**Foldable camera quadcopter**

**Who and why**
- Beginners and holidaymakers who want aerial pictures without registering a heavy aircraft or carrying a case.
- A low-priced product. Cost matters at every step.

**Carrying and flying**
- Ready to fly, with battery: under 250 g, the limit for the lightest drone class.
- Folded, blades included: at most 155 x 105 x 65 mm.
- Hovers for 27 minutes on one charge in still air.
- Holds its position by satellite, and close to the ground without it.

**Camera**
- 2K video, aimed from the remote control anywhere between level and straight down.
- Must never touch a flat floor while the aircraft stands on it.

**Handling**
- Opens and folds by hand, without tools, with no more than 3 N at the end of an arm. Open arms stay open in flight.
- Battery comes out by hand and charges from a standard micro-USB cable.

**Loads and surroundings**
- A clumsy landing: 12 N upward on one landing point, about five times the aircraft's weight.
- A careless user: 10 N at the end of an open arm, pushing it further open.
- Dry weather, 0 to 40 °C.
- The battery case must be of a UL 94 V-0 material.

**Making it**
- 100,000 a year.
- The maker is a plastics moulder with its own hand-assembly lines.
- No mould may have more than two side slides.

# The design

**What 250 g leaves for 27 minutes**

At 250 g each rotor lifts 0.61 N. Rotors 124 mm across need about 11.3 W of ideal power for all four. Small motors and blades reach perhaps a third of the ideal, so I budget 34 W. Two 2,200 mAh lithium cells in series hold 7.4 V × 2.2 Ah = 16.3 Wh, and 16.3 / 34 gives 28.8 minutes. Rotors of 117 mm would take 36 W and reach 27 minutes with nothing in reserve. Much wider ones don't fit: 65 mm from the rotor's axis, spinning tips would meet the rear hinges. A third cell would add 37.5 g and break the mass limit. The two cells weigh 75 g and the four bought 1503 motors 36 g, so everything else has to be thin.

**Four arms beside one battery**

The battery is the largest block, so it lies in the middle and the arms fold along its flanks. From barrel to motor pod, a front arm is 91 mm long and a rear one 89 mm. End to end on one level they would take 180 mm, and only 155 is allowed. Side by side, two 19.4 mm pods on each flank of a 40 mm body make 118 mm, which is too wide as well.

So I stack them. The front arms fold back high up and the rear arms fold forward low down, with their undersides 26.4 mm apart. The low rotors' blade bosses pass 0.9 mm under the front hinges' lugs. The price is an order of use: the front arms carry legs down to the floor, and these stand in the rear arms' way, so the front pair opens first and folds last.

Fixed propellers lying along the arms would reach 62 mm past each motor and make the folded craft 204 mm long. Each blade therefore turns on its own screw, 5 mm from the rotor's axis, and spin throws it open. The blades are glass-filled nylon. A 1 g blade with its middle 29 mm from the axis pulls 0.001 × 0.029 × 1571² = 72 N at 15,000 rpm.

**A hinge that knows two positions**

A friction hinge would hold a half-open arm as firmly as an open one. I want the arm to snap to either end of its 113° swing. A coil spring in the arm's barrel presses an acetal face cam onto two lobes moulded on the body.

The spring's rate is 81,500 × 0.9⁴ / (8 × 5.3³ × 3.1) = 14.5 N/mm. It is compressed 1.86 mm at the stops, giving 27 N, and 3.33 mm on the crest, giving 48 N. The ramps rise 1.67 mm per radian, so the cam holds an open arm with 45 N mm before friction. The motor's peak reaction is 15.5 N mm. Folding takes 80 N mm before friction, or 1.1 N at the motor; with friction I expect about 2 N.

The same spring keeps the arm square. Its 27 N on the edge of the 7.5 mm screw head resist about 0.10 N m. Hovering thrust asks 0.6 N × 74.5 mm = 0.045 N m.

**Where a careless push goes**

Ten newtons at the motor press on a stop only about 5.4 mm from the hinge, so the stop takes 10 × 74.5 / 5.4 = 138 N. Each front stop is part of the main body and runs into a screw tower that ties top shell and body together. Each rear stop stands on an ear of the belly cover, with a rib to the wall.

The push passes 3.7 mm above the middle of that ear and bends it with 138 × 3.7 = 510 N mm. So the ear, elsewhere 2 mm thick, has 3 mm under the stop, which gives 510 / (14 × 3² / 6) = 24 MPa. From 5 mm behind the hinge forward, the ear is 2 mm thick again. With the push 3.2 mm above the middle there, and if the wall takes none of the bending, that makes 138 × 3.2 / (14 × 2² / 6) = 47 MPa, and ABS yields at about 45. The belly cover is therefore also of the dearer PC-ABS, which yields at about 55.

A landing of 12 N on one leg acts 81 mm from the hinge and tips it with 0.98 N m. The spigot below takes part of that. A ring in the top shell round the screw's head takes the rest.

**Shells that leave their moulds**

At 100,000 a year the plastic pieces are injection moulded, all but the camera's flat acrylic window, which is cut from sheet. The main body is PC-ABS for toughness, since it carries hinges, battery and camera. One slide from the rear forms the battery bay and one from the front the room over the camera, which uses up the allowance of two. The arms, their covers and the belly cover are PC-ABS too. The top shell is ABS. Top shell and belly cover have walls mostly 1 mm thick.

Flanks have draft, and most edges where two mould halves shut on each other lean 3°. At one end of each large cover the screw holes are slots 0.6 mm longer than wide, so that the scatter of two mouldings doesn't stop assembly.

**Looking straight down**

A camera fixed level with a 78° lens sees at most 39° down, so the camera has to turn. A 2 g servo inside its housing reaches out through one trunnion to a horn that the mount holds, and so turns the housing. Even 15 g hung 15 mm off the axis asks only 2.2 mN m of the servo's rated 15. The other trunnion passes the cables. With the axis 19.9 mm up, the housing's lower front edge clears the floor by 2.9 mm at its lowest point. Four silicone dampers stand between the mount and the body; the rest of the steadying is electronic.

**Boards, heat and wires**

The satellite antenna lies under the top shell, facing the sky. The flight board is in the belly, with a downward camera that holds position near the ground.

The video processor gives off 0.8 W in a narrow nose. A stamped, black anodised aluminium sheet carries this back over the wiring room. With about 3,500 mm² of surface and 10 W/m²K, it runs some 23 K above the air there. Vents in the deck and behind the front hinges let that air change.

Each motor's three wires run through the arm, round the hinge's socket and out by a slot. Opening winds up 113° on a 5.3 mm radius, or 10.5 mm, and a loop inside the body gives this length.

**Battery**

The pack slides in from the rear and latches with a moulded tongue. Bevelled upper corners stop it at the mouth if it is upside down. The case is V-0 ABS, welded ultrasonically, with 2.1 mm over the cells for tape and swelling. The power button between its halves is of the same grade, and the blade socket in its front wall is bought in a V-0 nylon.

**Order of assembly and service**

Motors, wires, covers, springs and cams go into the arms on the bench, and the rear arms get their blades there too. Each arm then meets the body with its socket's mouth up, so that spring and cam stay in. The upper boards, light strip and camera follow, then the flight board and heat sheet, top shell, belly cover, front blades and pack. In service, blades come off with one screw each, and four screws open the belly.

**Check against the brief**

- **Mass under 250 g:** not shown yet; 244 g by calculation. The margin is only 6 g, so the first aircraft must be weighed, and any excess come off its pieces.
- **Folded size:** met at 137 x 93 x 57 mm with the blades laid along the arms. Nothing clips them there.
- **Hover for 27 minutes:** to be tested, with nothing to spare. The 34 W are for the rotors alone at 250 g. At 244 g these take 34 × (244 / 250)^1.5 = 32.8 W, but the video processor and its radio add 1.5 W, and the smaller electronics come on top. So the 27 minutes take at least 34.3 × 0.45 = 15.4 Wh, or 95% of the charge. The craft therefore lands itself at 6.6 V, as 7 V would leave more of the charge unused. Flight tests must confirm the 34 W with all electronics running, and show that no more than 5% is left at 6.6 V and that this still brings the craft down safely. With 5% left, the smaller electronics may take only 16.3 × 0.95 / 0.45 - 34.3 = 0.1 W. They will take more; their sum is still to be done, and for each watt over this the craft must get about 5 g lighter.
- **Position holding:** to be tested.
- **Camera:** met; 2K, 0 to 90°, 2.9 mm clear of the floor.
- **Hand force under 3 N:** to be tested; about 2 N expected.
- **Arms stay open in flight:** to be tested at full power. The cam holds 45 N mm against 15.5, but thrust may reach 1.6 N, or 0.12 N m at the hinge, and the arm then lifts through its play. To prevent that, the spring must press with more than 120 / 3.75 = 32 N at the stops instead of 27, and the folding force be worked out anew.
- **12 N on a leg, 10 N on an open arm:** to be tested. The rear stops are the weak spot: I estimate 24 MPa at their foot and up to 47 MPa where the ear thins to 2 mm, against the 55 or so at which PC-ABS yields. Sharp corners come on top, so the 3 mm must run on round the hinge and the stop's foot must get a radius.
- **0 to 40 °C:** to be tested at both ends: cold cells give less charge, and in the heat the video board must keep working.
- **Battery:** met for removal by hand, micro-USB and the V-0 case. Both halves of the case and the power button between them are V-0 ABS, whose grade must hold that rating at 1 mm. The blade socket fills a notch in the front wall and so counts as case too; it is V-0 nylon.
- **Two slides a mould:** met; the main body takes two, the pack lid one under its latch, and the other pieces none.
- **Low price:** not costed. Left and right arms each need their own mould cavities. Nor is the hand assembly timed for 100,000 a year; both sums are due before moulds are ordered.

design.py (build123d, millimetres) builds the pieces and their assembly, and ends with product, the parts list, where each made piece names the folder of its shop programs. Its other words: bodies: what moves as one, the first standing still; joins: how the copies of a body hold; joints: a tree, each at 0 in the pose drawn; after: joints that move first; holds_by: the pair that keeps a setting, or hand, or load; stops: copies that meet at the end of a range; followers: pushed along until they touch; springs: their two ends; cables: drawn only; order: each copy with the way it comes from, and how far; show: about six seconds of the product at work; comes_out: pulls right out; limbs: a latch, tab or flap that bends as part of its piece; yearly: how many are made in a year; spec: the ratings, loads, sizes and flows of such a product; drives: what moves each axis; tools: tool points with their payload; balances: it walks, flies, swims or balances. Part 1 of 3:

FILE: design.py
"""Folding camera quadcopter, 244 g, drawn folded. The nose points to -y;"right" is the +x side."""

import math
from functools import cache

from build123d import *


WALL, STOUT_WALL = 1.0, 1.2
DRAFT = 0.6
FLANK_DRAFT = 2
SHUT_OFF = 3  # the lean of an edge along which a mould's halves shut on each other
INSIDE_R = 0.5  # in the corners between walls
SMALL_PILOT, SMALL_FREE, SMALL_SINK = 1.1, 1.6, 3.3  # thread-forming screw 1.4
LARGE_PILOT, LARGE_FREE, LARGE_SINK = 1.35, 2, 3.8  # thread-forming screw 1.7
SMALL_BOSS, LARGE_BOSS = 3.2, 3.6
BOSS_SEAT, SLOT_RUN = 3.95, 0.6  # the seat for a large boss's end; far seats and holes are slots, longer by the scatter of two mouldings

# Top shell: y, half width, rim, top, crown, shoulder width, shoulder height, shoulder fullness
NOSE, TAIL = -67.6, 62
SHELL_ROWS = [
    (-69, 22.3, 41.2, 45.2, 0.05, 2.8, 2.8, 0.55),
    (NOSE, 23.1, 39.8, 45.5, 0.1, 2.9, 2.9, 0.55),
    (-65, 24.5, 37.6, 46.0, 0.3, 3.2, 3.1, 0.55),
    (-62, 26.0, 36.4, 46.6, 0.5, 3.6, 3.4, 0.55),
    (-55, 28.6, 36.0, 47.8, 0.8, 4.0, 3.7, 0.55),
    (-45, 30.8, 35.4, 49.0, 1.0, 4.0, 3.7, 0.55),
    (-36, 31.9, 35, 49.7, 1.0, 4.0, 3.6, 0.55),
    (-26, 32.2, 35, 50.2, 1.0, 4.0, 3.4, 0.55),
    (-19, 32.0, 35, 50.3, 1.0, 4.0, 3.2, 0.55),
    (-14, 30.6, 35, 50.4, 1.0, 3.6, 3.0, 0.55),
    (-7, 26.6, 35, 50.4, 0.9, 3.0, 3.0, 0.5),
    (-1, 23.0, 35, 50.4, 0.8, 2.6, 3.2, 0.45),
    (4, 21.9, 35, 50.4, 0.8, 2.8, 3.8, 0.4),
    (14, 21.7, 35, 50.4, 0.7, 3.4, 5.0, 0.35),
    (32, 21.7, 35, 50.4, 0.7, 4.4, 6.8, 0.3),
    (48, 21.7, 35, 50.2, 0.6, 5.4, 7.8, 0.3),
    (56, 21.7, 35, 49.6, 0.6, 5.8, 7.6, 0.3),
    (63, 21.7, 35, 47.6, 0.6, 5.8, 5.8, 0.35),  # the tail falls away
]
RIM = 35
TAIL_LIP = 45.4
NOSE_SCREWS, NOSE_SEAT = [(s * 21, -56) for s in (1, -1)], 36
HINGE_TOWERS, TOWER_SEAT = [(s * 23, -37) for s in (1, -1)], 42  # tie the shell to the body beside the front hinges
TAIL_SCREWS, TAIL_SEAT = [(s * 8.5, 54.5) for s in (1, -1)], 42.2
TAIL_VENTS = [(s * x, 1.4) for s in (1, -1) for x in (12.6, 15.2)]  # x, width

# Deck under the shell: y, underside at the sides, underside of the vault over the camera, thickness, edge bevel
DECK_ROWS = [(-69, 38.8, 41.4, 1.4, 1.8), (NOSE, 37.4, 40.0, 1.4, 2.0), (-65, 35.0, 37.3, 1.5, 2.8), (-62, 33.5, 35.4, 1.3, 4.4),
             (-55, 33.3, 34.4, 1.3, 4.4), (-45, 33.2, 33.8, 1.3, 4), (-26, 33.2, 33.3, 1.3, 3.6), (4, 33.2, 33.3, 1.3, 2.4)]
VAULT, VAULT_SIDE = 20.2, 4
DECK_END, DECK_FOOT = 2, 34.2
NOSE_VENTS = [(x, -45, 14) for x in (-9, -6, -3, 0, 3, 6, 9)] + [(s * x, -48, 8) for s in (1, -1) for x in (22, 24.5)]  # x, y, length
POCKET_VENTS = (-14.5, -11.5, -8.5)  # let the nose's warm air out behind the front hinges

# Light strip and its rim: corners of the right half, x, z, radius
STRIP = [(16.9, 41.5, 4), (21.8, 38.0, 1.5), (21.8, 44.4, 2.1)]
STRIP_RIM, STRIP_FACE, STRIP_BACK = 1.1, -68.5, -64.6
STRIP_CREASE, STRIP_WING, STRIP_RIBS = ((19, 40), (14.4, 45)), 8, 12.4  # the ends fall back by so many degrees from a slanted crease; two fine ribs cross the middle
STRIP_FLANGE, STRIP_LEDGES = (9, 39, 44.9), 7  # half width, foot and top of the flange that deck and shell trap
NOSE_BOARD = (36, 6, 0.8)
NOSE_BOARD_Y, NOSE_BOARD_Z = -62.6, 41.8

# Main body: a tub with a tunnel for the battery
BELLY_SEAM, WAIST = 15, 34
FRONT, BAY_FRONT = -31, -10.5
CHEEK_TOP, CHEEK_LOW, CHEEK_ROUND = 23.6, 21.8, 4.5
BAY = {BAY_FRONT: (18.2, 16.7, 40.0), TAIL: (18.9, 16.0, 40.7)}  # half width, floor, roof
BAY_KEY, BAY_LEAD_IN = 4.5, 0.5  # the upper corners are bevelled, so that a pack upside down stops at the mouth
FLOOR_WINDOWS = [(s * x, y, 4.4, 14) for s in (1, -1) for x in (3, 9) for y in (6, 23)] + [(0, 47, 22, 8)]
ROOF_WINDOWS = [(0, 10, 18, 26)] + [(x, 34, 6, 16) for x in (-8, 0, 8)]
WIRE_WINDOW = (13.4, -28.5, -16.2)  # half width, from, to

# Belly cover but for its flanks and front feet
BELLY, BELLY_DRAFT, BELLY_ROUND = 6.5, 9, 2.4
BELLY_SCREWS, BELLY_SEAT = [(s * x, y) for s in (1, -1) for x, y in ((15.9, -25), (14, 56))], 10.3
BODY_EAR, BELLY_EAR = 10.5, 12.5  # half lengths of the roots of the ears over and under a rear hinge
EAR_PLATE, STOP_PLATE, EAR_RIB = 2, 3, 11  # thickness of the belly's ear, and of its part under the open stop; the stop's rib lies so far behind the hinge
FOOT, PAD = (4.2, 13), 1
FEET = [(s * 12.9, y) for s in (1, -1) for y in (-5.2, 44)]
BELLY_VENTS = [(2.8 * k, y) for k in range(-3, 4) for y in (-12, 2, 16, 30)]
FLOW_Y = 46

# Arms, each drawn for the right side about its hinge, z = 0 at the underside
SWING = 113
FRONT_ARM = dict(hinge=(26.5, -25, 36.6), way=1, motor=(5.2, 74.3), pod=8.9, tops=(9.5, 9.6, 9.7, 8.6))
REAR_ARM = dict(hinge=(28, 41, 10.2), way=-1, motor=(5.3, 72), pod=6.9, tops=(9.5, 9.2, 7.6, 6.7))
BAR_MID, BAR_HALF = 2, 4.6
BARREL_D, BARREL_H, ROOT_ROOF = 13.8, 9.8, 7
STOP_WEB = [(1.7, 4.1, 0), (2.9, 3.4, 0), (6.1, 5.8, 0), (6.1, 7.5, 0)]  # carries the stop's push from the flank to the sleeve
POD_D = 19.4
COVER = 1.2
COVER_SCREWS = (18, 53)
LAMP_AT, LAMP_D, LAMP_BOARD, LAMP_Z = (2.9, 39), 3.4, (4.6, 12, 0.8), 3.1
LEG_TOP = [(7.4, 1.0, 1.3), (12.2, 4.6, 1.3), (8.8, 10.6, 1.3), (1.6, 6.6, 1.3)]  # about the motor
LEG_FOOT = [(7.5, 2.2, 1.3), (11.2, 5.0, 1.3), (8.4, 9.8, 1.3), (3.8, 7.0, 1.3)]
LEG_SCREW = (3.2, 1.8)
SEAT_VENTS = [(0, 7.4, 4, 1.6), (7.4, -0.6, 1.6, 4), (-7.4, 0.6, 1.6, 4), (1.2, -7.4, 3, 1.6)]  # under the motor's rim
COVER_VENTS = [(-5.2, 0, 1.5, 7), (-2.4, -0.6, 1.5, 10), (0.4, -3.9, 1.5, 5), (3.2, -3.7, 1.5, 3.6)]
ANTENNA_AT, ANTENNA_TURN, ANTENNA = (7.7, 6), 124, (3.5, 0.6, 32)  # a printed strip that stands in the leg

# Hinge: heights from the mouth of the arm's socket inward
# The spring presses with 27 N at either stop and 48 N on the crest: about 2 N at the pod fold the arm.
# On the screw's wide head the same 27 N keep the arm square up to 0.097 N m; rated thrust asks 0.075.
SOCKET_D, SOCKET_DEPTH, SOCKET_FLOOR = 7.6, 8.2, 1.1
KEY_WIDE, KEY_TIP = 1.7, 3.15
SLEEVE_D, SKIRT = 9.8, 4.1
SPIGOT_D, VALLEY, LOBES_D = 7.4, -2, 6.2
LIFT, CREST, RAMP = 1.6, 6, 55  # a lobe's height; its crest and each of its ramps in degrees
CAM_D, CAM_DISC, CAM_FLATS = 7.3, 1, 6.2  # a flat keeps the gate's vestige 0.7 clear of the socket
CAM_STROKE = LIFT * (SWING / 2 - CREST) / RAMP
CAM_SEAT = VALLEY + 2 * LIFT - CAM_STROKE + 0.03
EAR_NEAR, EAR_FAR = -4.3, -5.6
GUARD_IN, GUARD_OUT, LUG_FOOT = 9.8, 12.4, -7.2  # the ring round the sleeve; under the deck it runs on as the front lug
SPRING_WIRE, SPRING_D, SPRING_COILS, SPRING_FREE = 0.9, 6.2, 3.1, 9.3  # music wire, EN 10270-1 DH; 6 mm long on the crest, solid at 5.5
SPRING_FITTED = SOCKET_DEPTH - CAM_SEAT - CAM_DISC
SHIM, SHIM_RECESS = (3.5, 7.5, 0.5), 10.8
INSERT, INSERT_HOLE = (2.5, 3.5, 4), 3.35  # heat-set insert M2.5
INSERT_END = VALLEY - INSERT[2] - 0.3
SHIM_SEAT = SOCKET_DEPTH + SOCKET_FLOOR
HINGE_SCREW = dict(head=7.5, high=1.3, rim=0.8, crown=4.4, shoulder=3.5, long=SHIM_SEAT + SHIM[2] - VALLEY, neck=2, thread=2.5, tip=3.8, key=2)
HEAD_SOCKET = (HINGE_SCREW["head"] + 0.2, 9.7)  # bore and outside of the rings on shell and belly that steady the screws' heads
RELIEF = 0.4  # groove between a screw's shoulder and its thread

# Motor 1503 and blades, from the motor's seat
SEAT_DEPTH, SEAT_PLATE = 3.1, 1.2
BELL_D, BELL_SKIRT, BELL_TOP = 17.7, 3.6, 10
MOTOR_HOLES = [(5 * math.cos(math.radians(a)), 5 * math.sin(math.radians(a))) for a in (90, 210, 330)]  # M1.6
BLADE_PIVOT, BOSS_D, BOSS_H, END_PLAY = 5, 5.9, 4.5, 0.2
BLADE_SCREW = dict(head=3.9, high=1.1, rim=0.85, crown=3.4, shoulder=2.7, long=3.2, neck=1.2, thread=1.6, tip=2, key=1.3)
# Blade: distance from the pivot, leading edge y and z, trailing edge y and z, thickness, camber
BLADE_ROWS = [(1.8, 1.9, 2.4, -1.9, 1.8, 3.1, 0), (4.5, 2.7, 3.0, -3.2, 1.6, 2.7, 0.1), (8.5, 4.9, 3.8, -5.0, 1.2, 2.0, 0.3), (13, 5.4, 3.9, -6.8, 0.5, 1.6, 0.5),
              (20, 5.3, 3.6, -9.0, -0.5, 1.3, 0.7), (27, 5.0, 3.2, -9.6, -1.0, 1.15, 0.7), (36, 4.3, 2.5, -9.1, -0.7, 1.1, 0.7),
              (45, 3.1, 1.5, -8.0, -0.2, 1.05, 0.6), (51, 2.1, 0.7, -6.9, 0.1, 1.0, 0.55), (57, 1.2, 0.4, -5.9, 0.1, 1.0, 0.45)]
BLADE_TURNS = [(0, -1), (0, -1), (6, 5), (4.5, 3.5)]  # outer and inner blade of each arm as they hang, degrees toward the body

# Camera, about the middle of its tilt axis
TILT_AXIS = (0, -49, 19.9)
CAMERA_FACE, FACE_DROP = -15, 1.1  # the face swings 3 mm clear of the floor
CAMERA_FRONT = [(0, 12.3, 8.8, 6.5, 0), (CAMERA_FACE, 11.75, 7.35, 5.6, -FACE_DROP)]  # y, half width, half height, radius, middle
CAMERA_BACK = [(0, 12.3, 8.8, 6.5, 0), (4, 12.2, 8.2, 6.1, 0), (8, 12.0, 6.7, 5.0, 0), (11.7, 11.5, 4.4, 3.2, 0)]
WINDOW, WINDOW_THICK, WINDOW_SINK, TRIM = (20.2, 11.8, 4.3), 0.8, 0.6, 0.5
LENS_D, LENS_FRONT = 8, CAMERA_FACE + WINDOW_SINK + 0.2
TRUNNION_D, TRUNNION_BORE, TRUNNION_END = 6, 4, 15
CAMERA_SCREWS = [(0, 6), (0, -6)]
MODULE_SCREWS, MODULE_Y = [(7, 0), (-7, 0)], -6
SERVO = (-4.6, 9.4, -3.2, 10.2, 3.1)  # x from, to; y from, to; half thickness
BRACKET_R, BRACKET_IN, BRACKET_OUT, BRACKET_WALL = 8.9, 12.45, 19, 1.15
BRACKET_SCREW, BRACKET_SEAT = (15.7, 6.1), -2.6
MOUNT_Y, MOUNT_PLATE = 15.6, 1.2
NECK_HALF, NECK_POSTS = 4.4, (5.2, 6.7)
DAMPERS = [(s * 9.4, z) for s in (1, -1) for z in (-1.8, 4.2)]
DAMPER_D, DAMPER_WAIST, DAMPER_POST, DAMPER_FLANGE, DAMPER_SQUEEZE = 5.8, 4.4, 2.9, 1, 0.15
CAMERA_WIRES, WIRE_SLOT = (-16.2, 0.2), (2.4, 9.2, 0.8)  # passes the leads' plugs

# Battery pack
PACK_FRONT, PACK_BACK, PACK_WALL, PACK_TAIL = -9.8, 68.3, 1, 20.1
PACK_LOW, PACK_SEAM, PACK_TOP = 16.9, 24, 39.8  # 2.1 mm over the cells for their tape and a tenth of swelling
PACK_PLAY, RUNNER = 0.25, (11.2, 12.4)
GRIP_RIBS = (63.9, 65.6)
WELD_RIDGE = (0.5, 0.4)  # foot and height of the ridge on the tray's seam that the weld melts
CELL, CELL_X, CELL_FRONT, CELL_TABS, TAB_WIDE = (32, 61, 9.4), 0.3, -3.4, 3, 4
PACK_BOARD, PACK_BOARD_Y, PACK_BOARD_Z = (34.4, 16, 1), 61.2, 26.4
LEAD_D, LEADS_X, LEAD_PADS = 1.8, -15.95, (-15.6, 2.5)  # both leads lie side by side in the cells' left crease; x and pitch of their pads
SWITCH_HIGH = 3.5
LATCH_HALF, LATCH_ROOT, LATCH_END, LATCH_THICK, LATCH_GAPS = 4.8, 46, 68, 1.6, (1.5, 2.4)  # a tongue that stands over the closed lid
THUMB_HALF, THUMB_RIBS = 7, (63.4, 65.4, 67.4)
BARB, BRIDGE, BARB_CATCH = (56, 59.5), 43.8, 0.7  # the barb's ramp and face; the underside of the body's bridge that it catches behind
USB_X, GAUGE_X, BUTTON_D, BUTTON_STROKE = 10, (-6.6, -9.2, -11.8, -14.4), 5.6, 0.25
PLUG_Y, BLADES_X = -12.3, (-4.5, -1.5, 1.5, 4.5)

# Boards
FLIGHT_BOARD = [(16.5, -21, 1.5), (16.5, 34, 1.5), (8, 34, 1), (8, 52, 1.5)]
FLIGHT_Z, FLIGHT_THICK = 12.5, 1
FLIGHT_SCREWS = [(s * x, y) for s in (1, -1) for x, y in ((14, 4), (5, 38))]
FRONT_PADS, FRONT_PADS_Y = (12, 10.1, 8.2, 6.3, 4.4), -18.8  # antenna, lamp, three phases
REAR_PADS, REAR_PADS_Y = (14.8, 12.9, 11, 9.1), 31.6  # lamp, three phases
FLIGHT_SOCKETS, FLIGHT_SOCKETS_Y = dict(servo=-8, video=0, satellite=8), -18.2
VIDEO_LEADS = dict(camera=-7.8, link=2.1, antenna=8.5, nose=-6)
SATELLITE_LEAD, NOSE_LEAD, PATCH_FEED = 5, -6, 1.6
BAROMETER, FOAM = (-13, 11), (5, 5, 4, 1)  # open-cell foam against draughts; the sensor squeezes it by a quarter
VIDEO_BOARD, VIDEO_AT = (32, 24, 1), (0, -45, 37.6)
VIDEO_SCREWS = [(13.5, 9.5), (-13.5, -9.5)]
CHIP, HEAT_PAD, HEAT_GAP = (9, 9, 0.9), 1.5, 1.2
RADIO, RADIO_AT = (12.2, 12.9, 1.7), (8.5, 0.6)  # under the video board, over the vents
SPREADER_THICK, SPREADER_SCREWS = 0.5, [(18.6, 0), (-18.6, 0)]
SPREADER_FOOT, SPREADER_WING = (21, -7.4, 4), (18, 35.6)  # half width and reach from the chip: the foot on the chip, the wing over the wiring room
SPREADER_STEP, SPREADER_RISE, SPREADER_RESTS = 6.5, 4, 12
SPREADER_Z = VIDEO_AT[2] + VIDEO_BOARD[2] + CHIP[2] + HEAT_GAP
WING_END, WING_Z = VIDEO_AT[1] + SPREADER_WING[1], SPREADER_Z + SPREADER_RISE
GPS_BOARD, GPS_AT = (29, 31, 0.8), (0, 7, 44.4)
GPS_SCREWS, PATCH = [(12, -13), (-12, 13)], (18, 18, 4)

CUT = Mode.SUBTRACT
UPRIGHT = (Align.CENTER, Align.CENTER, Align.MIN)


def slope(degrees):
    return math.tan(math.radians(degrees))


def across(axis, at):
    """The sketch plane square to an axis; it is drawn in (x, y), (x, z) or (y, z)."""
    return {"z": Plane.XY.offset(at), "y": Plane.XZ.offset(-at), "x": Plane.YZ.offset(at)}[axis]


def oblong(x0, x1, y0, y1, r=0):
    return [(x0, y0, r), (x1, y0, r), (x1, y1, r), (x0, y1, r)]


def centred(x, y, wide, long, r=0):
    return oblong(x - wide / 2, x + wide / 2, y - long / 2, y + long / 2, r)


def flipped(corners):
    return [(-x, y, r) for x, y, r in corners[::-1]]


def whole(half):
    return half + flipped(half)


def pair(corners):
    return [corners, flipped(corners)]


def outline(corners, inset=0):
    """A sketch from corners (x, y, radius), moved inward by inset."""
    points = [Vector(x, y) for x, y, _ in corners]
    if sum(a.cross(b).Z for a, b in zip(points, points[1:] + points[:1])) < 0:
        return outline(corners[::-1], inset)
    arcs = []
    for k, (point, (_, _, r)) in enumerate(zip(points, corners)):
        come, go = (point - points[k - 1]).normalized(), (points[(k + 1) % len(points)] - point).normalized()
        turn = math.atan2(come.cross(go).Z, come.dot(go))
        inward = Vector(0, 0, 1).cross(come + go).normalized()
        point += inward * (inset / math.cos(turn / 2))
        r = r and max(r - math.copysign(1, turn) * inset, 0.25)
        run = r * abs(math.tan(turn / 2))
        arcs.append((point - come * run, point + inward * math.copysign(r / math.cos(turn / 2) - r, turn), point + go * run))
    edges = []
    for arc, following in zip(arcs, arcs[1:] + arcs[:1]):
        if (arc[0] - arc[2]).length > 1e-6:
            edges.append(Edge.make_three_point_arc(*arc))
        edges.append(Edge.make_line(arc[2], following[0]))
    return Face(Wire(edges))


def pad(outlines, start, end, draft=DRAFT, mode=Mode.ADD, axis="z", inset=0):
    """Extrudes one outline or several from start to end; they narrow on the way by the draft."""
    plane, solids = across(axis, start), []
    onward = (end > start) != (axis == "y")
    for corners in outlines if isinstance(outlines[0], list) else [outlines]:
        sketch = outline(corners if onward else flipped(corners), inset)
        solid = extrude(sketch, abs(end - start), taper=draft, mode=Mode.PRIVATE)
        solids.append(plane * (solid if onward else Rot(0, 180, 0) * solid))
    add(solids, mode=mode)


def boss(places, d, start, end, draft=DRAFT, mode=Mode.ADD, axis="z"):
    """A round pad at each place, d across at its start."""
    plane, high = across(axis, start), abs(end - start)
    turn = Rot(0, 0, 0) if (end > start) != (axis == "y") else Rot(180, 0, 0)
    with Locations(*[plane.location * Pos(*place) * turn for place in places]):
        if draft:
            Cone(d / 2, d / 2 - high * slope(draft), high, align=UPRIGHT, mode=mode)
        else:
            Cylinder(d / 2, high, align=UPRIGHT, mode=mode)


def hole(places, d, start, end, draft=0, axis="z"):
    boss(places, d, start, end, draft, CUT, axis)


def slots(places, d):
    """Outlines of slots along y for a round of this diameter."""
    return [centred(x, y, d, d + SLOT_RUN, d / 2 - 0.05) for x, y in places]


def pocket(outlines, mouth, floor, draft=DRAFT, inset=0):
    """Cuts pockets along z, rounded at their floors."""
    with BuildPart() as room:
        pad(outlines, mouth, floor, draft, inset=inset)
        fillet(room.edges().group_by(Axis.Z)[0 if floor < mouth else -1], INSIDE_R)
    add(room.part, mode=CUT)


def cove(start, end, way, lean=0):
    """Rounds the straight corner between a wall and a ledge that stands out to the right of it, going from start to end.
    way: 1 on top of the ledge, -1 under it; lean: degrees by which the wall falls back."""
    run, leg, sunk = Vector(end) - Vector(start), INSIDE_R + 0.1, 0.03
    back = -sunk - leg * slope(lean)
    corners = [(-0.4, -0.3, 0), (leg, -0.3, 0), (leg, -sunk, 0), (-sunk, -sunk, INSIDE_R + sunk), (back, leg, 0), (-0.4, leg, 0)]
    return extrude(Plane(start, x_dir=run.cross(Vector(0, 0, 1)), z_dir=-run * way) * outline(corners), run.length, dir=run, mode=Mode.PRIVATE)


def both_sides(solids):
    add(solids + [solid.mirror(Plane.YZ) for solid in solids])


def turned(profile, mode=Mode.ADD):
    """Revolves the profile (radius, z) about z."""
    revolve(Plane.XZ * outline([(r, z, 0) for r, z in profile]), Axis.Z, mode=mode)


def row_at(rows, at):
    """The row at any place, on curves that pass through the rows and never overshoot them."""
    k = max(i for i in range(len(rows) - 1) if i == 0 or rows[i][0] <= at)
    step = rows[k + 1][0] - rows[k][0]
    t, row = (at - rows[k][0]) / step, [at]
    for c in range(1, len(rows[0])):
        rates = [(b[c] - a[c]) / (b[0] - a[0]) for a, b in zip(rows, rows[1:])]
        slopes = [rates[0], *(2 * p * q / (p + q) if p * q > 0 else 0 for p, q in zip(rates, rates[1:])), rates[-1]]
        row.append((1 + 2 * t) * (1 - t) ** 2 * rows[k][c] + t * t * (3 - 2 * t) * rows[k + 1][c] + step * t * (1 - t) * ((1 - t) * slopes[k] - t * slopes[k + 1]))
    return row


def stations(rows, step):
    places = [rows[0][0]]
    for a, b in zip(rows, rows[1:]):
        count = math.ceil((b[0] - a[0]) / step)
        places += [a[0] + (b[0] - a[0]) * (k + 1) / count for k in range(count)]
    return places


def arch(y, mid, half, base, top, crown, wide, high, full, wall=0, flare=0):
    """A section across y: drafted flanks from the base, shoulders, a crowned top. With wall: the room inside, open at the base."""
    way, lean = math.copysign(1, top - base), slope(FLANK_DRAFT)
    if wall:
        ease = wall * 2.35 / (4 - 3 * full)
        half, base, top, wide, high = half - wall * math.hypot(1, flare) + 2 * lean, base - 2 * way, top - wall * way, wide - ease, high - ease
    edge = top - way * crown
    knee = edge - way * high
    side = half - abs(knee - base) * lean
    flat = side - wide
    shoulder = [(side, knee), (side - full * high * lean, knee + way * full * high), (flat + full * wide, edge - way * full * wide * 2 * crown / flat), (flat, edge)]
    right, left = ([Vector(mid + s * x, y, z) for x, z in [(half, base), *shoulder]] for s in (1, -1))
    return Face(Wire([Edge.make_line(*right[:2]), Edge.make_bezier(*right[1:]), Edge.make_bezier(right[-1], Vector(mid, y, top + way * crown), left[-1]),
                      Edge.make_bezier(*left[:0:-1]), Edge.make_line(left[1], left[0]), Edge.make_line(left[0], right[0])]))


def shell_sections(wall=0):
    flare = lambda y: row_at(SHELL_ROWS, y + 0.5)[1] - row_at(SHELL_ROWS, y - 0.5)[1]
    return [arch(y, 0, *row_at(SHELL_ROWS, y)[1:], wall=wall, flare=flare(y)) for y in stations(SHELL_ROWS, 3.6)]


def on_arm(arm, corners, swing=0):
    """Corners given across and along the right arm, as they lie in the body with the arm swung out."""
    c, s = math.cos(math.radians(swing)), math.sin(math.radians(swing))
    return [(arm["hinge"][0] + v * c + u * s, arm["hinge"][1] + arm["way"] * (u * c - v * s), r) for v, u, r in corners]


def hinge_pair(arm):
    return [(s * arm["hinge"][0], arm["hinge"][1]) for s in (1, -1)]


def arm_pockets(mode):
    """The openings in the shell's flanks in which the front arms swing."""
    front = on_arm(FRONT_ARM, [(BAR_MID + BAR_HALF + 0.6, u, 0) for u in (24, 0)], SWING)
    pad(pair([*front, (20, -28, 0), (20, -1.5, 0), (front[0][0], -1.5, 0)]), RIM - 3, FRONT_ARM["hinge"][2] + BARREL_H + 0.3, SHUT_OFF, mode, inset=-0.5)


def make_top_shell():
    shim_seat = FRONT_ARM["hinge"][2] + SHIM_SEAT
    head = shim_seat + SHIM[2]
    with BuildPart() as room:
        loft(shell_sections(WALL))
        pad(oblong(-25, 25, TAIL - 1.6, 70), 52, TAIL_LIP, 1, CUT)  # tail wall
        boss(NOSE_SCREWS, LARGE_BOSS + 0.3, 51, NOSE_SEAT + WALL, mode=CUT)
        boss(HINGE_TOWERS, LARGE_BOSS + 0.2, 51, TOWER_SEAT + WALL, mode=CUT)
        add([Pos(*place) * ring(*HEAD_SOCKET, head, 50) for place in hinge_pair(FRONT_ARM)], mode=CUT)
        boss(TAIL_SCREWS, LARGE_BOSS + 0.2, 51, TAIL_SEAT + STOUT_WALL, mode=CUT)
        pad(pair(centred(11, NOSE_BOARD_Y + 0.4, 1.1, 3)), 48, NOSE_BOARD_Z + NOSE_BOARD[1] / 2 + 0.1, mode=CUT)  # holds the nose board down
        pad(oblong(-STRIP_FLANGE[0], STRIP_FLANGE[0], NOSE - 2, STRIP_BACK - 0.1), 46, STRIP[2][1] + 0.08, 0, CUT)  # the land that the strip's flange stands behind
        pad(pair(centred(SPREADER_RESTS, WING_END - 1.5, 1.1, 3)), 51, WING_Z + SPREADER_THICK + 0.05, mode=CUT)  # holds the spreader's wing down
    with BuildPart() as shell:
        loft(shell_sections())
        pad([(NOSE - 0.1, RIM - 1, 0), (TAIL + 0.1, RIM - 1, 0), (TAIL + 0.1, TAIL_LIP + 0.8, 0), (TAIL, 53, 0), (NOSE + 0.1, 53, 0)], -40, 40, 0, Mode.INTERSECT, "x")
        add(room.part, mode=CUT)
        arm_pockets(CUT)
        hole(NOSE_SCREWS, LARGE_PILOT + 0.05, NOSE_SEAT, NOSE_SEAT + 9.8, DRAFT)
        hole(HINGE_TOWERS, LARGE_PILOT + 0.05, TOWER_SEAT, TOWER_SEAT + 5.8, DRAFT)
        hole(TAIL_SCREWS, LARGE_PILOT + 0.05, TAIL_SEAT, TAIL_SEAT + 6.3, DRAFT)
        # rings that take the hinge screws' heads, and with them half of a landing's moment
        boss(hinge_pair(FRONT_ARM), HEAD_SOCKET[1], shim_seat + 0.3, head + 0.5, 0)
        hole(hinge_pair(FRONT_ARM), HEAD_SOCKET[0], shim_seat, head + HINGE_SCREW["rim"] + 0.15)
        hole(hinge_pair(FRONT_ARM), HEAD_SOCKET[0], head + HINGE_SCREW["rim"] + 0.15, head + HINGE_SCREW["high"] + 0.15, 70)
        hole(hinge_pair(FRONT_ARM), HEAD_SOCKET[0] + 0.5, shim_seat + 0.25, shim_seat + 0.55, 45)
    return shell.part


def deck_lines(y):
    """Underside and top of the deck's right half at y, from the vault outward."""
    half, rim = row_at(SHELL_ROWS, y)[1:3]
    low, vault, thick, bevel = row_at(DECK_ROWS, y)[1:]
    side = min(VAULT, half - bevel - 0.8)
    under = [(side - VAULT_SIDE, vault), (side, low), (half - bevel, low), (half, rim - 0.9)]
    over = [(side - VAULT_SIDE + 0.2, vault + thick), (side + 0.2, low + thick), (half - bevel - 0.1, low + thick), (half - 1.2, rim - 0.05), (half, rim - 0.05)]
    return under, over


def deck_stations():
    return [y for y in stations(SHELL_ROWS, 3.6) if y <= DECK_ROWS[-1][0]]


def section(y, half):
    """A symmetric section across y from the corners of its right half."""
    return across("y", y) * outline(whole([(*corner, 0)[:3] for corner in half]))


def under_deck(y):
    """All that lies below the middle of the deck at y."""
    under, over = deck_lines(y)
    middle = [(x, (low + high) / 2) for (x, low), (_, high) in zip(under[:3], over)]
    half, edge = under[3][0], under[3][1] + 0.45
    return section(y, [*middle, (half - 0.6, edge), (60, edge), (60, -20)])


def nose_vents(inset=0):
    return [centred(x, y, 1.3 - 2 * inset, long - 2 * inset, 0.5) for x, y, long in NOSE_VENTS]


def bay_at(y):
    front, back = BAY[BAY_FRONT], BAY[TAIL]
    return [a + (b - a) * (y - BAY_FRONT) / (TAIL - BAY_FRONT) for a, b in zip(front, back)]


def flank_at(y, z):
    """The half width of the tunnel over the belly's seam, or of the belly under it."""
    return bay_at(y)[0] + STOUT_WALL + (z - BELLY_SEAM) * (0.25 / (WAIST - BELLY_SEAM) if z > BELLY_SEAM else slope(BELLY_DRAFT))


def tunnel_section(y):
    half, _, roof = bay_at(y)
    side, bevel = half + STOUT_WALL, BAY_KEY + 0.8
    return section(y, [(side, BELLY_SEAM), (side + 0.25, WAIST), (side + 0.2, roof + STOUT_WALL - bevel, 2), (side + 0.2 - bevel, roof + STOUT_WALL, 2)])


def bay_section(y, grow=0):
    half, floor, roof = bay_at(y)
    return across("y", y) * outline(whole([(half, floor, 0.6), (half, roof - BAY_KEY, 1), (half - BAY_KEY, roof, 1)]), -grow)


def bay(mode):
    """The battery's tunnel with the lead-in at its mouth, the latch's way and room for the tail screws' heads."""
    loft([bay_section(BAY_FRONT - 0.6), bay_section(TAIL - BAY_LEAD_IN), bay_section(TAIL + 0.1, BAY_LEAD_IN)], ruled=True, mode=mode)
    pad(oblong(-LATCH_HALF - 0.45, LATCH_HALF + 0.45, 38, BRIDGE), TAIL + 1, BARB[1] - 1, 0, mode, "y")
    pad([oblong(x - 2.1, x + 2.1, 38, TAIL_SEAT + 0.1) for x, _ in TAIL_SCREWS], TAIL + 1, TAIL_SCREWS[0][1] - 2.4, mode=mode, axis="y")


def cheek_section(z, inset=0):
    """The flared front of the tub at a height."""
    t = (z - BELLY_SEAM) / (WAIST - BELLY_SEAM)
    return across("z", z) * outline(whole([(CHEEK_LOW + (CHEEK_TOP - CHEEK_LOW) * t, FRONT + 0.2 * (1 - t), CHEEK_ROUND), (18.8 + 0.25 * t, BAY_FRONT + 2.5, 0)]), inset)


def lobes(low):
    """The two lobes of a face cam, on the x axis, standing on z = 0 on a disc that reaches down to low."""
    flank = [(CREST / 2 + RAMP * k / 3, LIFT * (1 - k / 3)) for k in range(4)]
    with BuildPart() as ramps:
        for start in (0, 180):
            loft([Rot(0, 0, start + a) * (Plane.XZ * outline(oblong(0.8, 5, -0.3, z))) for a, z in [(-a, z) for a, z in flank[::-1]] + flank], ruled=True)
        boss([(0, 0)], 11, 0, low, 0)
    return ramps.part


def hinge_frame(arm):
    """The mouth of the right arm's socket, z pointing into it."""
    x, y, z = arm["hinge"]
    return Pos(x, y, z) if arm["way"] > 0 else Pos(x, y, z + BARREL_H) * Rot(180, 0, 0)


@cache
def spigot():
    """The fixed half of a hinge: cam lobes on a spigot that holds the insert, with a guard ring.."""
    r, guard_in, guard_out = SPIGOT_D / 2, GUARD_IN / 2, GUARD_OUT / 2
    with BuildPart() as post:
        add(Pos(0, 0, VALLEY) * Rot(0, 0, -SWING / 2) * lobes(-0.5))
        boss([(0, 0)], LOBES_D, VALLEY - 1, 3, 0, Mode.INTERSECT)
        turned([(0, INSERT_END - 0.9), (r - 0.8, INSERT_END - 0.9), (r + 0.03, EAR_FAR), (r + 0.03, EAR_NEAR), (r, VALLEY - 0.2), (r - 0.2, VALLEY), (0, VALLEY)])
        hole([(0, 0)], INSERT[1] + 0.2, VALLEY, 3, -1)
    with BuildPart() as ring:
        turned([(guard_in, EAR_NEAR - 0.5), (guard_out, EAR_NEAR - 0.5), (guard_out - 0.15, -0.3), (guard_in + 0.1, -0.3)])
        pad(oblong(-8, -3, -8, 8), EAR_FAR, 1, 0, CUT)
    return [post.part, ring.part]


def hinge_wells(mode, grow=0):
    """The wells in the deck that take the front arms' sleeves; they open into the wiring room."""
    x, y, z = FRONT_ARM["hinge"]
    boss(hinge_pair(FRONT_ARM), GUARD_IN + 0.3 + 2 * grow, z, z + EAR_NEAR - grow, mode=mode)
    pad(pair(oblong(x - 7, x - 2, y - 4.1 - grow, y + 4.1 + grow)), z, z + EAR_NEAR - grow, mode=mode)


def stop_face(first, last, outer, deep):
    """A stop's corners beside the arm's outer or inner flank, from first to last along the arm."""
    flank, way = (BAR_MID + BAR_HALF, 1) if outer else (BAR_MID - BAR_HALF, -1)
    return oblong(flank, flank + deep * way, first, last)


def strip_outline():
    return whole(STRIP)


def front_lug(inset=0):
    """The plan of the lug under a front hinge, from the tub's wall round the spigot."""
    (x, y, _), r = FRONT_ARM["hinge"], GUARD_OUT / 2 + 0.05 - inset
    return pair([(18.2, y - r, 0), (x + r, y - r, r - 0.05), (x + r, y + r, r - 0.05), (19.5, y + r, 0)])


def ear_walls(inner, outer, half, low, high):
    """The thickened walls that the rear hinges' ears stand on. Their ends lean apart, as the parting runs up them."""
    y, wider = REAR_ARM["hinge"][1], half + (high - low) * slope(SHUT_OFF)
    foot, top = oblong(inner, outer, y - half, y + half), oblong(inner, outer - (high - low) * slope(DRAFT), y - wider, y + wider)
    for below, above in zip(pair(foot), pair(top)):
        loft([across("z", low) * outline(below), across("z", high) * outline(above)], ruled=True)


def make_main_body():
    fx, fy, fz = FRONT_ARM["hinge"]
    rx, ry, rz = REAR_ARM["hinge"]
    ear = rz + BARREL_H - EAR_NEAR
    rear_ear = [(19.3, ry - 10, 0), (rx + 6.5, ry - 6, 4.5), (rx + 6.5, ry + 6, 4.5), (19.3, ry + 10, 0)]
    wall_y = TILT_AXIS[1] + MOUNT_Y + MOUNT_PLATE + DAMPER_FLANGE
    dampers = [(x, z + TILT_AXIS[2]) for x, z in DAMPERS]
    video = [(s * x, VIDEO_AT[1] + y) for x, y in VIDEO_SCREWS for s in (1, -1)]
    spreader = [(x, VIDEO_AT[1] + y) for x, y in SPREADER_SCREWS]
    gps = [(s * x, GPS_AT[1] + y) for x, y in GPS_SCREWS for s in (1, -1)]
    tower_x, tower_y = HINGE_TOWERS[0]
    with BuildPart() as fittings:  # inside of the nose
        boss(video, SMALL_BOSS + 0.3, WAIST - 1, VIDEO_AT[2], 1)
        boss(spreader, SMALL_BOSS + 0.3, WAIST - 1, SPREADER_Z, 1)
        pad(pair(oblong(15, 19.5, NOSE_BOARD_Y - 1.4, NOSE_BOARD_Y + NOSE_BOARD[2] + 1.4)), WAIST - 1, NOSE_BOARD_Z - 0.2, 1)
        pad(pair(oblong(STRIP_LEDGES - 0.7, STRIP_LEDGES + 0.7, NOSE + 0.05, STRIP_BACK - 0.05)), WAIST + 3, STRIP[0][1] - 0.1)  # square seats for the strip's flange
        loft([under_deck(y) for y in deck_stations()], mode=CUT)
    with BuildPart() as deck:
        loft([section(y, deck_lines(y)[0] + deck_lines(y)[1][::-1]) for y in deck_stations()])
        pad(oblong(-40, 40, NOSE, DECK_END), 30, 45, 0, Mode.INTERSECT)
        pad(strip_outline(), NOSE - 1, STRIP_BACK, 0, CUT, "y", inset=-0.1)
        # inside of the nose
        pad(nose_vents(), 37, 32, mode=CUT)
        add(fittings.part)
        boss(NOSE_SCREWS, LARGE_SINK + 2, DECK_FOOT - 0.2, NOSE_SEAT + 2 * WALL)
        pad(oblong(-NOSE_BOARD[0] / 2 - 0.15, NOSE_BOARD[0] / 2 + 0.15, NOSE_BOARD_Y - 0.1, NOSE_BOARD_Y + NOSE_BOARD[2] + 0.1), 43, NOSE_BOARD_Z - NOSE_BOARD[1] / 2, 0, CUT)
        hole(video[::2], SMALL_PILOT, VIDEO_AT[2], 33)
        hole(spreader, SMALL_PILOT, SPREADER_Z, SPREADER_Z - 4.2)
        # the front arms' open stops, each braced by a screw tower and by a web to its hinge's guard ring
        pad(pair(on_arm(FRONT_ARM, stop_face(4, 6.8, True, 9), SWING)), DECK_FOOT - 0.2, TOWER_SEAT)
        pad(pair(on_arm(FRONT_ARM, [(5.5, -0.6, 0), (11, -0.6, 0), (11, 5, 0), (6.8, 5, 0), (4.4, 3.6, 0)], SWING)), DECK_FOOT - 0.2, fz - 0.35, 0)
        boss(HINGE_TOWERS, LARGE_SINK + 2.4, DECK_FOOT - 0.2, TOWER_SEAT + 2 * WALL)
        # the walls that stop the folded arms and close their pockets
        inner = fx + BAR_MID - BAR_HALF
        pad(pair([(inner, fy + 7.6, 0), (inner, -6, 0), (21.3, -2.2, 0), (20.1, -3.1, 0), (inner - 1.5, -6.5, 0), (inner - 1.5, fy + 7.6, 0)]), DECK_FOOT - 0.1, 45.5)
        pad([centred(s * inner, y, 5, 1.6) for s in (1, -1) for y in POCKET_VENTS], 46, 41.5, mode=CUT)
    with BuildPart() as lugs:  # a deep channel under each front hinge, with a rib that runs on under the stop
        pad(front_lug(), DECK_FOOT - 0.3, fz + LUG_FOOT)
        pad([(fy - 5.5, DECK_FOOT - 0.3, 0), (fy - 5.5, fz + LUG_FOOT + 0.1, 0), (fy - 8, fz + LUG_FOOT + 0.1, 0), (tower_y - 6, DECK_FOOT - 0.7, 0), (tower_y - 6, DECK_FOOT - 0.3, 0)], fx - 1, fx + 0.5, 0, axis="x")
        mirror(about=Plane.YZ)
        pad(front_lug(STOUT_WALL), fz + LUG_FOOT - 0.1, fz + EAR_FAR, mode=CUT)
    with BuildPart() as body:
        loft([tunnel_section(BAY_FRONT - 0.4), tunnel_section(TAIL)], ruled=True)
        loft([cheek_section(BELLY_SEAM), cheek_section(WAIST)], ruled=True)
        # rear hinge ears
        ear_walls(19, 20.55, BODY_EAR, ear, WAIST)
        pad(pair(rear_ear), ear, ear + 5.2)
        both_sides([cove(*((flank_at(y, ear), y, ear) for y in (ry - 9.4, ry + 9.4)), -1)])
        pocket(pair([(20.8, ry - 8.1, 0.7), (rx + 5.15, ry - 4.9, 3.2), (rx + 5.15, ry + 4.9, 3.2), (20.8, ry + 8.1, 0.7)]), ear + 5.3, ear + EAR_NEAR - EAR_FAR)
        # roof and floor
        pad([centred(x, (y - 3.6 + TAIL) / 2, 6.4, TAIL - y + 3.6) for x, y in TAIL_SCREWS], 41, TAIL_SEAT + STOUT_WALL, 0)
        pad(whole([(20.1, RIM + 1, 0), (20.1, 40.8, 1), (16.4, TAIL_LIP - 0.1, 0)]), TAIL - STOUT_WALL, TAIL, 0, axis="y")
        pad(oblong(-LATCH_HALF - 2, LATCH_HALF + 2, BARB[1] + 0.2, TAIL), 41, TAIL_LIP - 0.1, 0)  # the bridge that the latch catches behind
        pad(pair(oblong(SPREADER_RESTS - 0.6, SPREADER_RESTS + 0.6, BAY_FRONT, WING_END + 0.5)), 40.5, WING_Z)
        boss(gps, SMALL_BOSS + 0.2, 40.6, GPS_AT[2] - GPS_BOARD[2], 1)
        boss(FLIGHT_SCREWS, SMALL_BOSS + 0.1, BELLY_SEAM + 0.2, FLIGHT_Z, 1)
        boss(BELLY_SCREWS, LARGE_BOSS + 0.2, BELLY_SEAM + 0.2, BELLY_SEAT + WALL, 1)
        boss(dampers, DAMPER_D, FRONT + 0.6, wall_y, 0, axis="y")
        boss(dampers, DAMPER_POST, wall_y, wall_y - MOUNT_PLATE - 2 * DAMPER_FLANGE, 0, axis="y")
        add([deck.part, lugs.part])
        add(cove(*((s * (VAULT - VAULT_SIDE - 0.2), FRONT, row_at(DECK_ROWS, FRONT - INSIDE_R)[2]) for s in (-1, 1)), -1, DRAFT))  # under the nose
        bay(CUT)
        add(front_room(), mode=CUT)
        hinge_wells(CUT)
        pad([centred(*window, 1) for window in FLOOR_WINDOWS], BELLY_SEAM - 0.1, 17.5, 0, CUT)
        pad([centred(*window, 1) for window in ROOF_WINDOWS], 39, 42.5, 0, CUT)
        pad(oblong(-LATCH_HALF - 0.5, LATCH_HALF + 0.5, LATCH_ROOT - 3, BARB[1] + 0.2), TAIL_LIP, 39, mode=CUT)
        pad([centred(x, TAIL, wide, 4) for x, wide in TAIL_VENTS], TAIL_LIP, 42.4, 0, CUT)
        pad([oblong(-WIRE_WINDOW[0], *WIRE_WINDOW, 1), oblong(-7.3, 7.3, PLUG_Y - 2.3, PLUG_Y + 6.3, 0.4)], BELLY_SEAM - 0.1, 17.5, 0, CUT)
        pad(oblong(-7, 7, PLUG_Y - 3.6, PLUG_Y - 2.35), BELLY_SEAM + 0.5, PACK_SEAM)  # backs the battery plug
        for arm in (FRONT_ARM, REAR_ARM):
            both_sides([hinge_frame(arm) * solid for solid in spigot()])
            mouth, way = hinge_frame(arm).position.Z, arm["way"]
            hole(hinge_pair(arm), INSERT_HOLE, mouth + way * (VALLEY + 0.1), mouth + way * INSERT_END, DRAFT)
            hole(hinge_pair(arm), INSERT[0] + 0.1, mouth, mouth + way * (INSERT_END - 1))
        for places, seat in ((NOSE_SCREWS, NOSE_SEAT), (HINGE_TOWERS, TOWER_SEAT)):
            hole(places, LARGE_SINK, 32, seat, DRAFT)
            hole(places, LARGE_FREE, seat - 1, seat + 3)
            hole(places, BOSS_SEAT, seat + WALL, seat + 3)
        hole(FLIGHT_SCREWS, SMALL_PILOT, 12, 17.5)
        hole(gps[::2], SMALL_PILOT, GPS_AT[2], 39)
        hole(BELLY_SCREWS, LARGE_PILOT, 11, 17.5)
        hole(TAIL_SCREWS, LARGE_SINK + 0.4, BELLY_SEAM - 0.1, 17.5)
        pad(slots(TAIL_SCREWS, LARGE_FREE), TAIL_SEAT - 1, TAIL_SEAT + 2, 0, CUT)
        hole(dampers, SMALL_PILOT, wall_y - 4, FRONT + 2, axis="y")
        pad(centred(CAMERA_WIRES[0], TILT_AXIS[2] + CAMERA_WIRES[1] + 0.8, *WIRE_SLOT), FRONT - 1, FRONT + 2.5, 0, CUT, "y")
    return body.part


@cache
def front_room():
    """The wiring room ahead of the battery, open to the top."""
    with BuildPart() as room:
        loft([cheek_section(BELLY_SEAM + 1.1, 1.1), cheek_section(WAIST + 0.8, 1.1)], ruled=True)
        fillet(room.faces().sort_by(Axis.Z)[0].edges().sort_by(Axis.Y)[:-1], INSIDE_R)
        pad(oblong(-20.6, 20.6, BAY_FRONT - 3, BAY_FRONT + 1), 46, WAIST + 0.5, 0)
        pad(oblong(-40, 40, -60, BAY_FRONT + 0.3), 46, BELLY_SEAM, mode=Mode.INTERSECT)
        rib = FRONT_ARM["hinge"][1] + GUARD_OUT / 2
        pad(pair(oblong(17, 24, rib - 1.6, rib + 0.1)), BELLY_SEAM, WAIST + 0.3, mode=CUT)  # carries the lug's rear wall down to the floor
    return room.part


def belly_tub(wall=0):
    plan = whole([(CHEEK_LOW, FRONT + 0.2, CHEEK_ROUND), (bay_at(BAY_FRONT)[0] + STOUT_WALL, BAY_FRONT, 30), (bay_at(TAIL)[0] + STOUT_WALL, TAIL, 4.2)])
    with BuildPart() as tub:
        pad(plan, BELLY_SEAM + wall, BELLY + wall, BELLY_DRAFT, inset=wall * (1 - slope(BELLY_DRAFT)))
        fillet(tub.faces().sort_by(Axis.Z)[0].edges(), BELLY_ROUND - wall)
    return tub.part


def belly_notches(mode):
    """Ways for the rear arms' wires."""
    pad(pair(centred(19, REAR_ARM["hinge"][1], 5, 7)), BELLY_SEAM + 1, REAR_ARM["hinge"][2] + 1, 1, mode)


def make_belly_cover():
    rx, ry, rz = REAR_ARM["hinge"]
    ear_top = rz - 0.3
    ear = [(18.3, ry - BELLY_EAR, 0), (rx - 0.5, ry - BELLY_EAR, 2), (rx + 6.6, ry - 4, 5), (rx + 6.6, ry + 12, 4), (18.3, ry + BELLY_EAR, 0)]
    front_screws, rear_screws = BELLY_SCREWS[::2], BELLY_SCREWS[1::2]  # the rear pair, beside the hinges, locates the cover; the front pair lies in slots
    with BuildPart() as bosses:
        floor = BELLY + WALL - 0.03
        pad(oblong(-30, 30, FRONT - 5, TAIL + 5), floor, floor - 0.3, 0)
        boss(rear_screws, BOSS_SEAT + 2, floor, BELLY_SEAT + 2 * WALL)
        pad(slots(front_screws, BOSS_SEAT + 2), floor, BELLY_SEAT + 2 * WALL)
        fillet([e for root in bosses.faces().sort_by(SortBy.AREA)[-2].inner_wires() for e in root.edges()], INSIDE_R)
        add(belly_tub(WALL / 2), mode=Mode.INTERSECT)
    with BuildPart() as cover:
        add(belly_tub())
        pad(pair(ear), ear_top, ear_top - EAR_PLATE, 0)
        ear_walls(18.5, 20.1, BELLY_EAR, ear_top, BELLY_SEAM)
        ends, under = (ry - BELLY_EAR + 0.2, ry + BELLY_EAR - 0.2), ear_top - EAR_PLATE
        both_sides([cove(*((20.1, y, ear_top) for y in ends), 1, DRAFT)])
        fillet([e for e in cover.edges().filter_by_position(Axis.Z, under - 0.01, under + 0.01) if abs(e.center().X) < 19 and e.length > BELLY_EAR], INSIDE_R)
        pad([centred(*foot, *FOOT, 1) for foot in FEET], BELLY + 0.4, PAD, 0.8, inset=-0.05)
        pad(pair([(16.5, ry + 5, 0), (rx + 6, ry + 5, 0), (rx + 6, ry + 11.8, 4), (16.5, ry + 11.8, 0)]), under + 0.3, ear_top - STOP_PLATE)  # thickens the ear under the open stop
        pad([centred(2.8 * k + 1.4, 9, 1, 58, 0.4) for k in range(-4, 4)], BELLY + 0.2, BELLY - 0.5, 0)  # ribs between the vents
        boss([(0, FLOW_Y)], 9, BELLY + 0.2, BELLY - 0.6, 15)
        add(belly_tub(WALL), mode=CUT)
        add(bosses.part)
        buttress = stop_face(3, 7.6, True, 3)
        buttress[1] = (BAR_MID + BAR_HALF + 4.8, 3, 0)
        rib = oblong(19.5, rx, ry + EAR_RIB - STOUT_WALL / 2, ry + EAR_RIB + STOUT_WALL / 2)  # ties the open stop to the wall
        pad(pair(on_arm(REAR_ARM, buttress, SWING)) + pair(rib) + pair(on_arm(REAR_ARM, stop_face(7.6, 10.8, False, 4.2))), ear_top, rz + COVER + 1.4, 0)
        pocket([centred(*foot, *FOOT, 1.6) for foot in FEET], BELLY + WALL + 0.1, PAD + WALL, 0.8, inset=0.92)
        belly_notches(CUT)
        pad([centred(x, y, 1.2, 11, 0.5) for x, y in BELLY_VENTS], BELLY - 0.2, BELLY + WALL + 0.1, 0, CUT)
        hole([(0, FLOW_Y)], 5.2, BELLY - 1, BELLY + 2)
        boss(hinge_pair(REAR_ARM), HEAD_SOCKET[1] - 0.15, ear_top - 0.2, rz + 0.2, 0)
        hole(hinge_pair(REAR_ARM), HEAD_SOCKET[0], under - 1, ear_top + 1)
        hole(BELLY_SCREWS, LARGE_SINK, BELLY - 0.1, BELLY_SEAT, DRAFT)
        for d, low in ((LARGE_FREE, BELLY_SEAT - 0.3), (BOSS_SEAT, BELLY_SEAT + WALL)):
            hole(rear_screws, d, low, 13)
            pad(slots(front_screws, d), low, 13, 0, CUT)
    return cover.part


def foot_outline():
    return centred(0, 0, FOOT[0] - 0.1, FOOT[1] - 0.1, 1)


def make_foot_pad():
    with BuildPart() as foot:
        pad(foot_outline(), 0, PAD, 0)
    return foot.part

def make_light_strip():
    half, foot, top = STRIP_FLANGE
    face = STRIP_FACE + 0.15
    with BuildPart() as strip:
        pad(strip_outline(), STRIP_BACK, face, axis="y")
        for s in (1, -1):
            low, high = (Vector(s * x, face, z) for x, z in STRIP_CREASE)
            crease = (high - low).normalized()
            wedge = outline([(0, 0, 0), (10, 10 * slope(STRIP_WING), 0), (10, -1, 0), (0, -1, 0)])
            extrude(Plane(low, x_dir=Vector(crease.Z, 0, -crease.X) * s, z_dir=crease * s) * wedge, 10, both=True, mode=CUT)
        pad(pair(oblong(STRIP_RIBS - 0.3, STRIP_RIBS + 0.3, STRIP[0][1] + 0.2, STRIP[2][1] - 0.2)), face + 0.1, face - 0.15, 0, axis="y")
        pad(oblong(-half, half, foot, top), STRIP_BACK, STRIP_BACK + WALL, 0, axis="y")  # stands behind the deck's ledges and the shell's land
    return strip.part


def make_strip_rim():
    with BuildPart() as rim:
        pad(strip_outline(), NOSE - 0.12, STRIP_FACE - 0.35, 2, axis="y", inset=-STRIP_RIM - 0.1)
        pad(strip_outline(), NOSE, STRIP_FACE - 1, 0, CUT, "y", inset=-0.03)
    return rim.part


def bar_rows(arm):
    """The arm's bar: along, middle, half width, top. It flares into the pod."""
    long, tops = arm["motor"][1], arm["tops"]
    return [(0, BAR_MID, BAR_HALF, tops[0]), (14, BAR_MID, BAR_HALF, tops[1]), (long - 22, BAR_MID, BAR_HALF, tops[2]),
            (long - 11, BAR_MID + 0.6, BAR_HALF + 0.5, tops[3]), (long - 4, BAR_MID + 2, BAR_HALF + 2, tops[3] - 0.2)]


def bar_sections(arm, wall=0, cover=False):
    rows = [row_at(bar_rows(arm), u) for u in stations(bar_rows(arm), 5)]
    if cover:
        return [arch(arm["way"] * u, mid, half, COVER, 0.05, 0.02, 0.8, 0.7, 0.55) for u, mid, half, _ in rows]
    return [arch(arm["way"] * u, mid, half, COVER, top, 0.2, 2.2, 2.2, 0.55, wall) for u, mid, half, top in rows]


def motor_at(arm, places=((0, 0),)):
    return [(arm["motor"][0] + v, arm["way"] * (arm["motor"][1] + u)) for v, u in places]


def pod_vents(arm, vents):
    return [centred(*motor_at(arm, [(v, u)])[0], wide, long, 0.7) for v, u, wide, long in vents]


def along(arm, places):
    return [(v, arm["way"] * u, *rest) for v, u, *rest in places]


def leg_corners(corners):
    return [(FRONT_ARM["motor"][0] + x, FRONT_ARM["motor"][1] + y, r) for x, y, r in corners]


def wire_ways(arm, mode):
    """The slot in the barrel's skirt, on the body's side, and the notch from the channel to the motor."""
    fan = [(r * math.cos(math.radians(a)), r * math.sin(math.radians(a)), 0) for r, a in ((5.3, 166), (12, 166), (12, 215), (12, 262), (12, 312), (5.3, 312), (5.3, 283), (5.3, 254), (5.3, 225), (5.3, 195))]
    pad(along(arm, fan), COVER - 0.5, COVER + (5 if arm["way"] > 0 else 4.1), SHUT_OFF, mode, inset=-0.1)
    long = arm["motor"][1]
    pad(along(arm, oblong(-0.6, 4.2, long - 11, long - 5.4)), COVER - 0.5, arm["pod"] - 1.4, SHUT_OFF, mode, inset=-0.1)


def key_outlines(play=0):
    return [centred(s * (KEY_TIP + 1), 0, 2 + play, KEY_WIDE + play) for s in (1, -1)]


@cache
def socket():
    """The room for cam and spring. Its two ribs have pointed ends, and key the cam even on the free spring.."""
    r, half, point = SOCKET_D / 2, KEY_WIDE / 2, VALLEY + 0.2
    with BuildPart() as ribs:
        pad(key_outlines(), SOCKET_DEPTH + 0.1, point)
        pad(whole([(half - 0.45, point, 0), (half + 0.2, point + 0.7, 0), (half + 0.2, SOCKET_DEPTH + 1, 0)]), -6, 6, 0, Mode.INTERSECT, "x")
    with BuildPart() as room:
        boss([(0, 0)], SOCKET_D + 0.06, -SKIRT - 1, SOCKET_DEPTH, 0.5)
        add(ribs.part, mode=CUT)
        turned([(0, -SKIRT - 1), (r + 0.25, -SKIRT - 1), (r + 0.25, -SKIRT), (r - 0.05, 0.3 - SKIRT), (0, 0.3 - SKIRT)])
        boss([(0, 0)], HINGE_SCREW["shoulder"] + 0.15, SOCKET_DEPTH - 1, BARREL_H, 0)
        boss([(0, 0)], SHIM_RECESS, SHIM_SEAT, BARREL_H + 1, 0)
    return room.part


def arm_shell(arm):
    pod, front = arm["pod"], arm["way"] > 0
    seat, motor = pod - SEAT_DEPTH, motor_at(arm)
    screws = along(arm, [(BAR_MID, u) for u in COVER_SCREWS])
    with BuildPart() as channel:
        loft(bar_sections(arm, WALL))
        boss(motor, POD_D - 0.1, 12, -2, mode=CUT)
        boss(screws, SMALL_BOSS + 0.1, 12, COVER + WALL, mode=CUT)
        pad([(arm["way"] * u, z, 0) for u, z in ((-1, ROOT_ROOF), (9, ROOT_ROOF), (16, BARREL_H - 0.8), (16, 12), (-1, 12))], -5, 9, 0, CUT, "x")  # the roof thickens toward the hinge
    with BuildPart() as barrel:
        boss([(0, 0)], BARREL_D, COVER, BARREL_H, 1)
        fillet(barrel.faces().sort_by(Axis.Z)[-1].edges(), 0.8)
    with BuildPart() as cup:
        boss(motor, POD_D, COVER, pod, 1)
        chamfer(cup.faces().sort_by(Axis.Z)[-1].edges(), 0.25)
        if front:
            pad(leg_corners(LEG_TOP), COVER, pod - 1, 1)  # the leg runs up the pod's side
    with BuildPart() as shell:
        loft(bar_sections(arm))
        add([barrel.part, cup.part])
        add(channel.part, mode=CUT)
        hole([(0, 0)], BARREL_D - 2 * WALL, 0, ROOT_ROOF, DRAFT)
        hole(motor, POD_D - 2 * WALL - 0.1, 0, seat - SEAT_PLATE, DRAFT)
        hole(motor, POD_D - 2 * WALL - 0.2, pod + 2, seat, DRAFT)
        if front:
            pad(leg_corners(LEG_TOP), 0, seat - SEAT_PLATE, 1, CUT, inset=WALL)
        wire_ways(arm, CUT)
        boss([(0, 0)], SLEEVE_D, BARREL_H - 0.5, -SKIRT if front else 0)
        pad(along(arm, STOP_WEB), ROOT_ROOF + 0.3, COVER)
        if front:
            boss(motor_at(arm, [LEG_SCREW]), SMALL_BOSS + 0.1, seat - 0.5, COVER + WALL)
            hole(motor_at(arm, [LEG_SCREW]), SMALL_PILOT, COVER, seat + 1)
        else:
            boss([(0, 0)], SLEEVE_D - 0.15, BARREL_H - 0.5, BARREL_H + SKIRT)
        add(Pos(*arm["hinge"]).inverse() * hinge_frame(arm) * socket(), mode=CUT)
        hole(screws, SMALL_PILOT, COVER, COVER + 4.6)
        hole(motor_at(arm, MOTOR_HOLES), 1.8, seat - 2, seat + 1)
        hole(motor, 2.6, seat - 2, seat + 1)
        pad(pod_vents(arm, SEAT_VENTS), seat - SEAT_PLATE - 0.1, seat + 0.1, 0, CUT)
    return shell.part


def leg_sections(wall=0):
    foot = PAD - FRONT_ARM["hinge"][2]
    return [across("z", COVER) * outline(leg_corners(LEG_TOP), wall), across("z", foot + wall) * outline(leg_corners(LEG_FOOT), wall)]


def arm_cover(arm):
    motor, screws = motor_at(arm), along(arm, [(BAR_MID, u) for u in COVER_SCREWS])
    screws += motor_at(arm, [LEG_SCREW]) if arm["way"] > 0 else []
    lamp = along(arm, [LAMP_AT])
    with BuildPart() as cover:
        loft(bar_sections(arm, cover=True))
        boss([(0, 0)], BARREL_D, COVER, 0, 14)
        boss(motor, POD_D, COVER, 0, 14)
        if arm["way"] > 0:
            loft(leg_sections(), ruled=True)
        boss(motor, POD_D - 2 * WALL - 0.4, COVER, COVER + 0.9, 0)  # locates the cover in the pod
        hole(motor, POD_D - 4 * WALL - 0.3, COVER, COVER + 1)
        boss(screws, SMALL_SINK + 1.9, COVER - 0.5, COVER + WALL, 0)
        pad([centred(x, y + s * 4.8, LAMP_BOARD[0], STOUT_WALL) for x, y in lamp for s in (1, -1)], COVER - 0.5, LAMP_Z, 0)
        if arm["way"] > 0:
            loft(leg_sections(WALL), ruled=True, mode=CUT)
            pad(leg_corners(LEG_TOP), COVER, COVER + 2, 0, CUT, inset=-0.2)
            boss(screws[-1:], SMALL_SINK + 1.9, COVER - 0.5, COVER + WALL, 0)
        pad(pod_vents(arm, COVER_VENTS), -1, COVER + 0.05, 0, CUT)
        hole([(0, 0)], SLEEVE_D + 0.1, -1, 2)
        hole(screws, SMALL_SINK, -1, COVER + 0.05)
        hole(screws, SMALL_FREE, 0, 3)
        hole(lamp, LAMP_D + 0.1, -1, 2)
    return cover.part


def left(part):
    with BuildPart() as mirrored:
        mirror(part, about=Plane.YZ)
    return mirrored.part


@cache
def make_front_arm_right():
    return arm_shell(FRONT_ARM)


def make_front_arm_left():
    return left(make_front_arm_right())


@cache
def make_rear_arm_right():
    return arm_shell(REAR_ARM)


def make_rear_arm_left():
    return left(make_rear_arm_right())


@cache
def make_leg_cover_right():
    return arm_cover(FRONT_ARM)


def make_leg_cover_left():
    return left(make_leg_cover_right())


@cache
def make_rear_cover_right():
    return arm_cover(REAR_ARM)
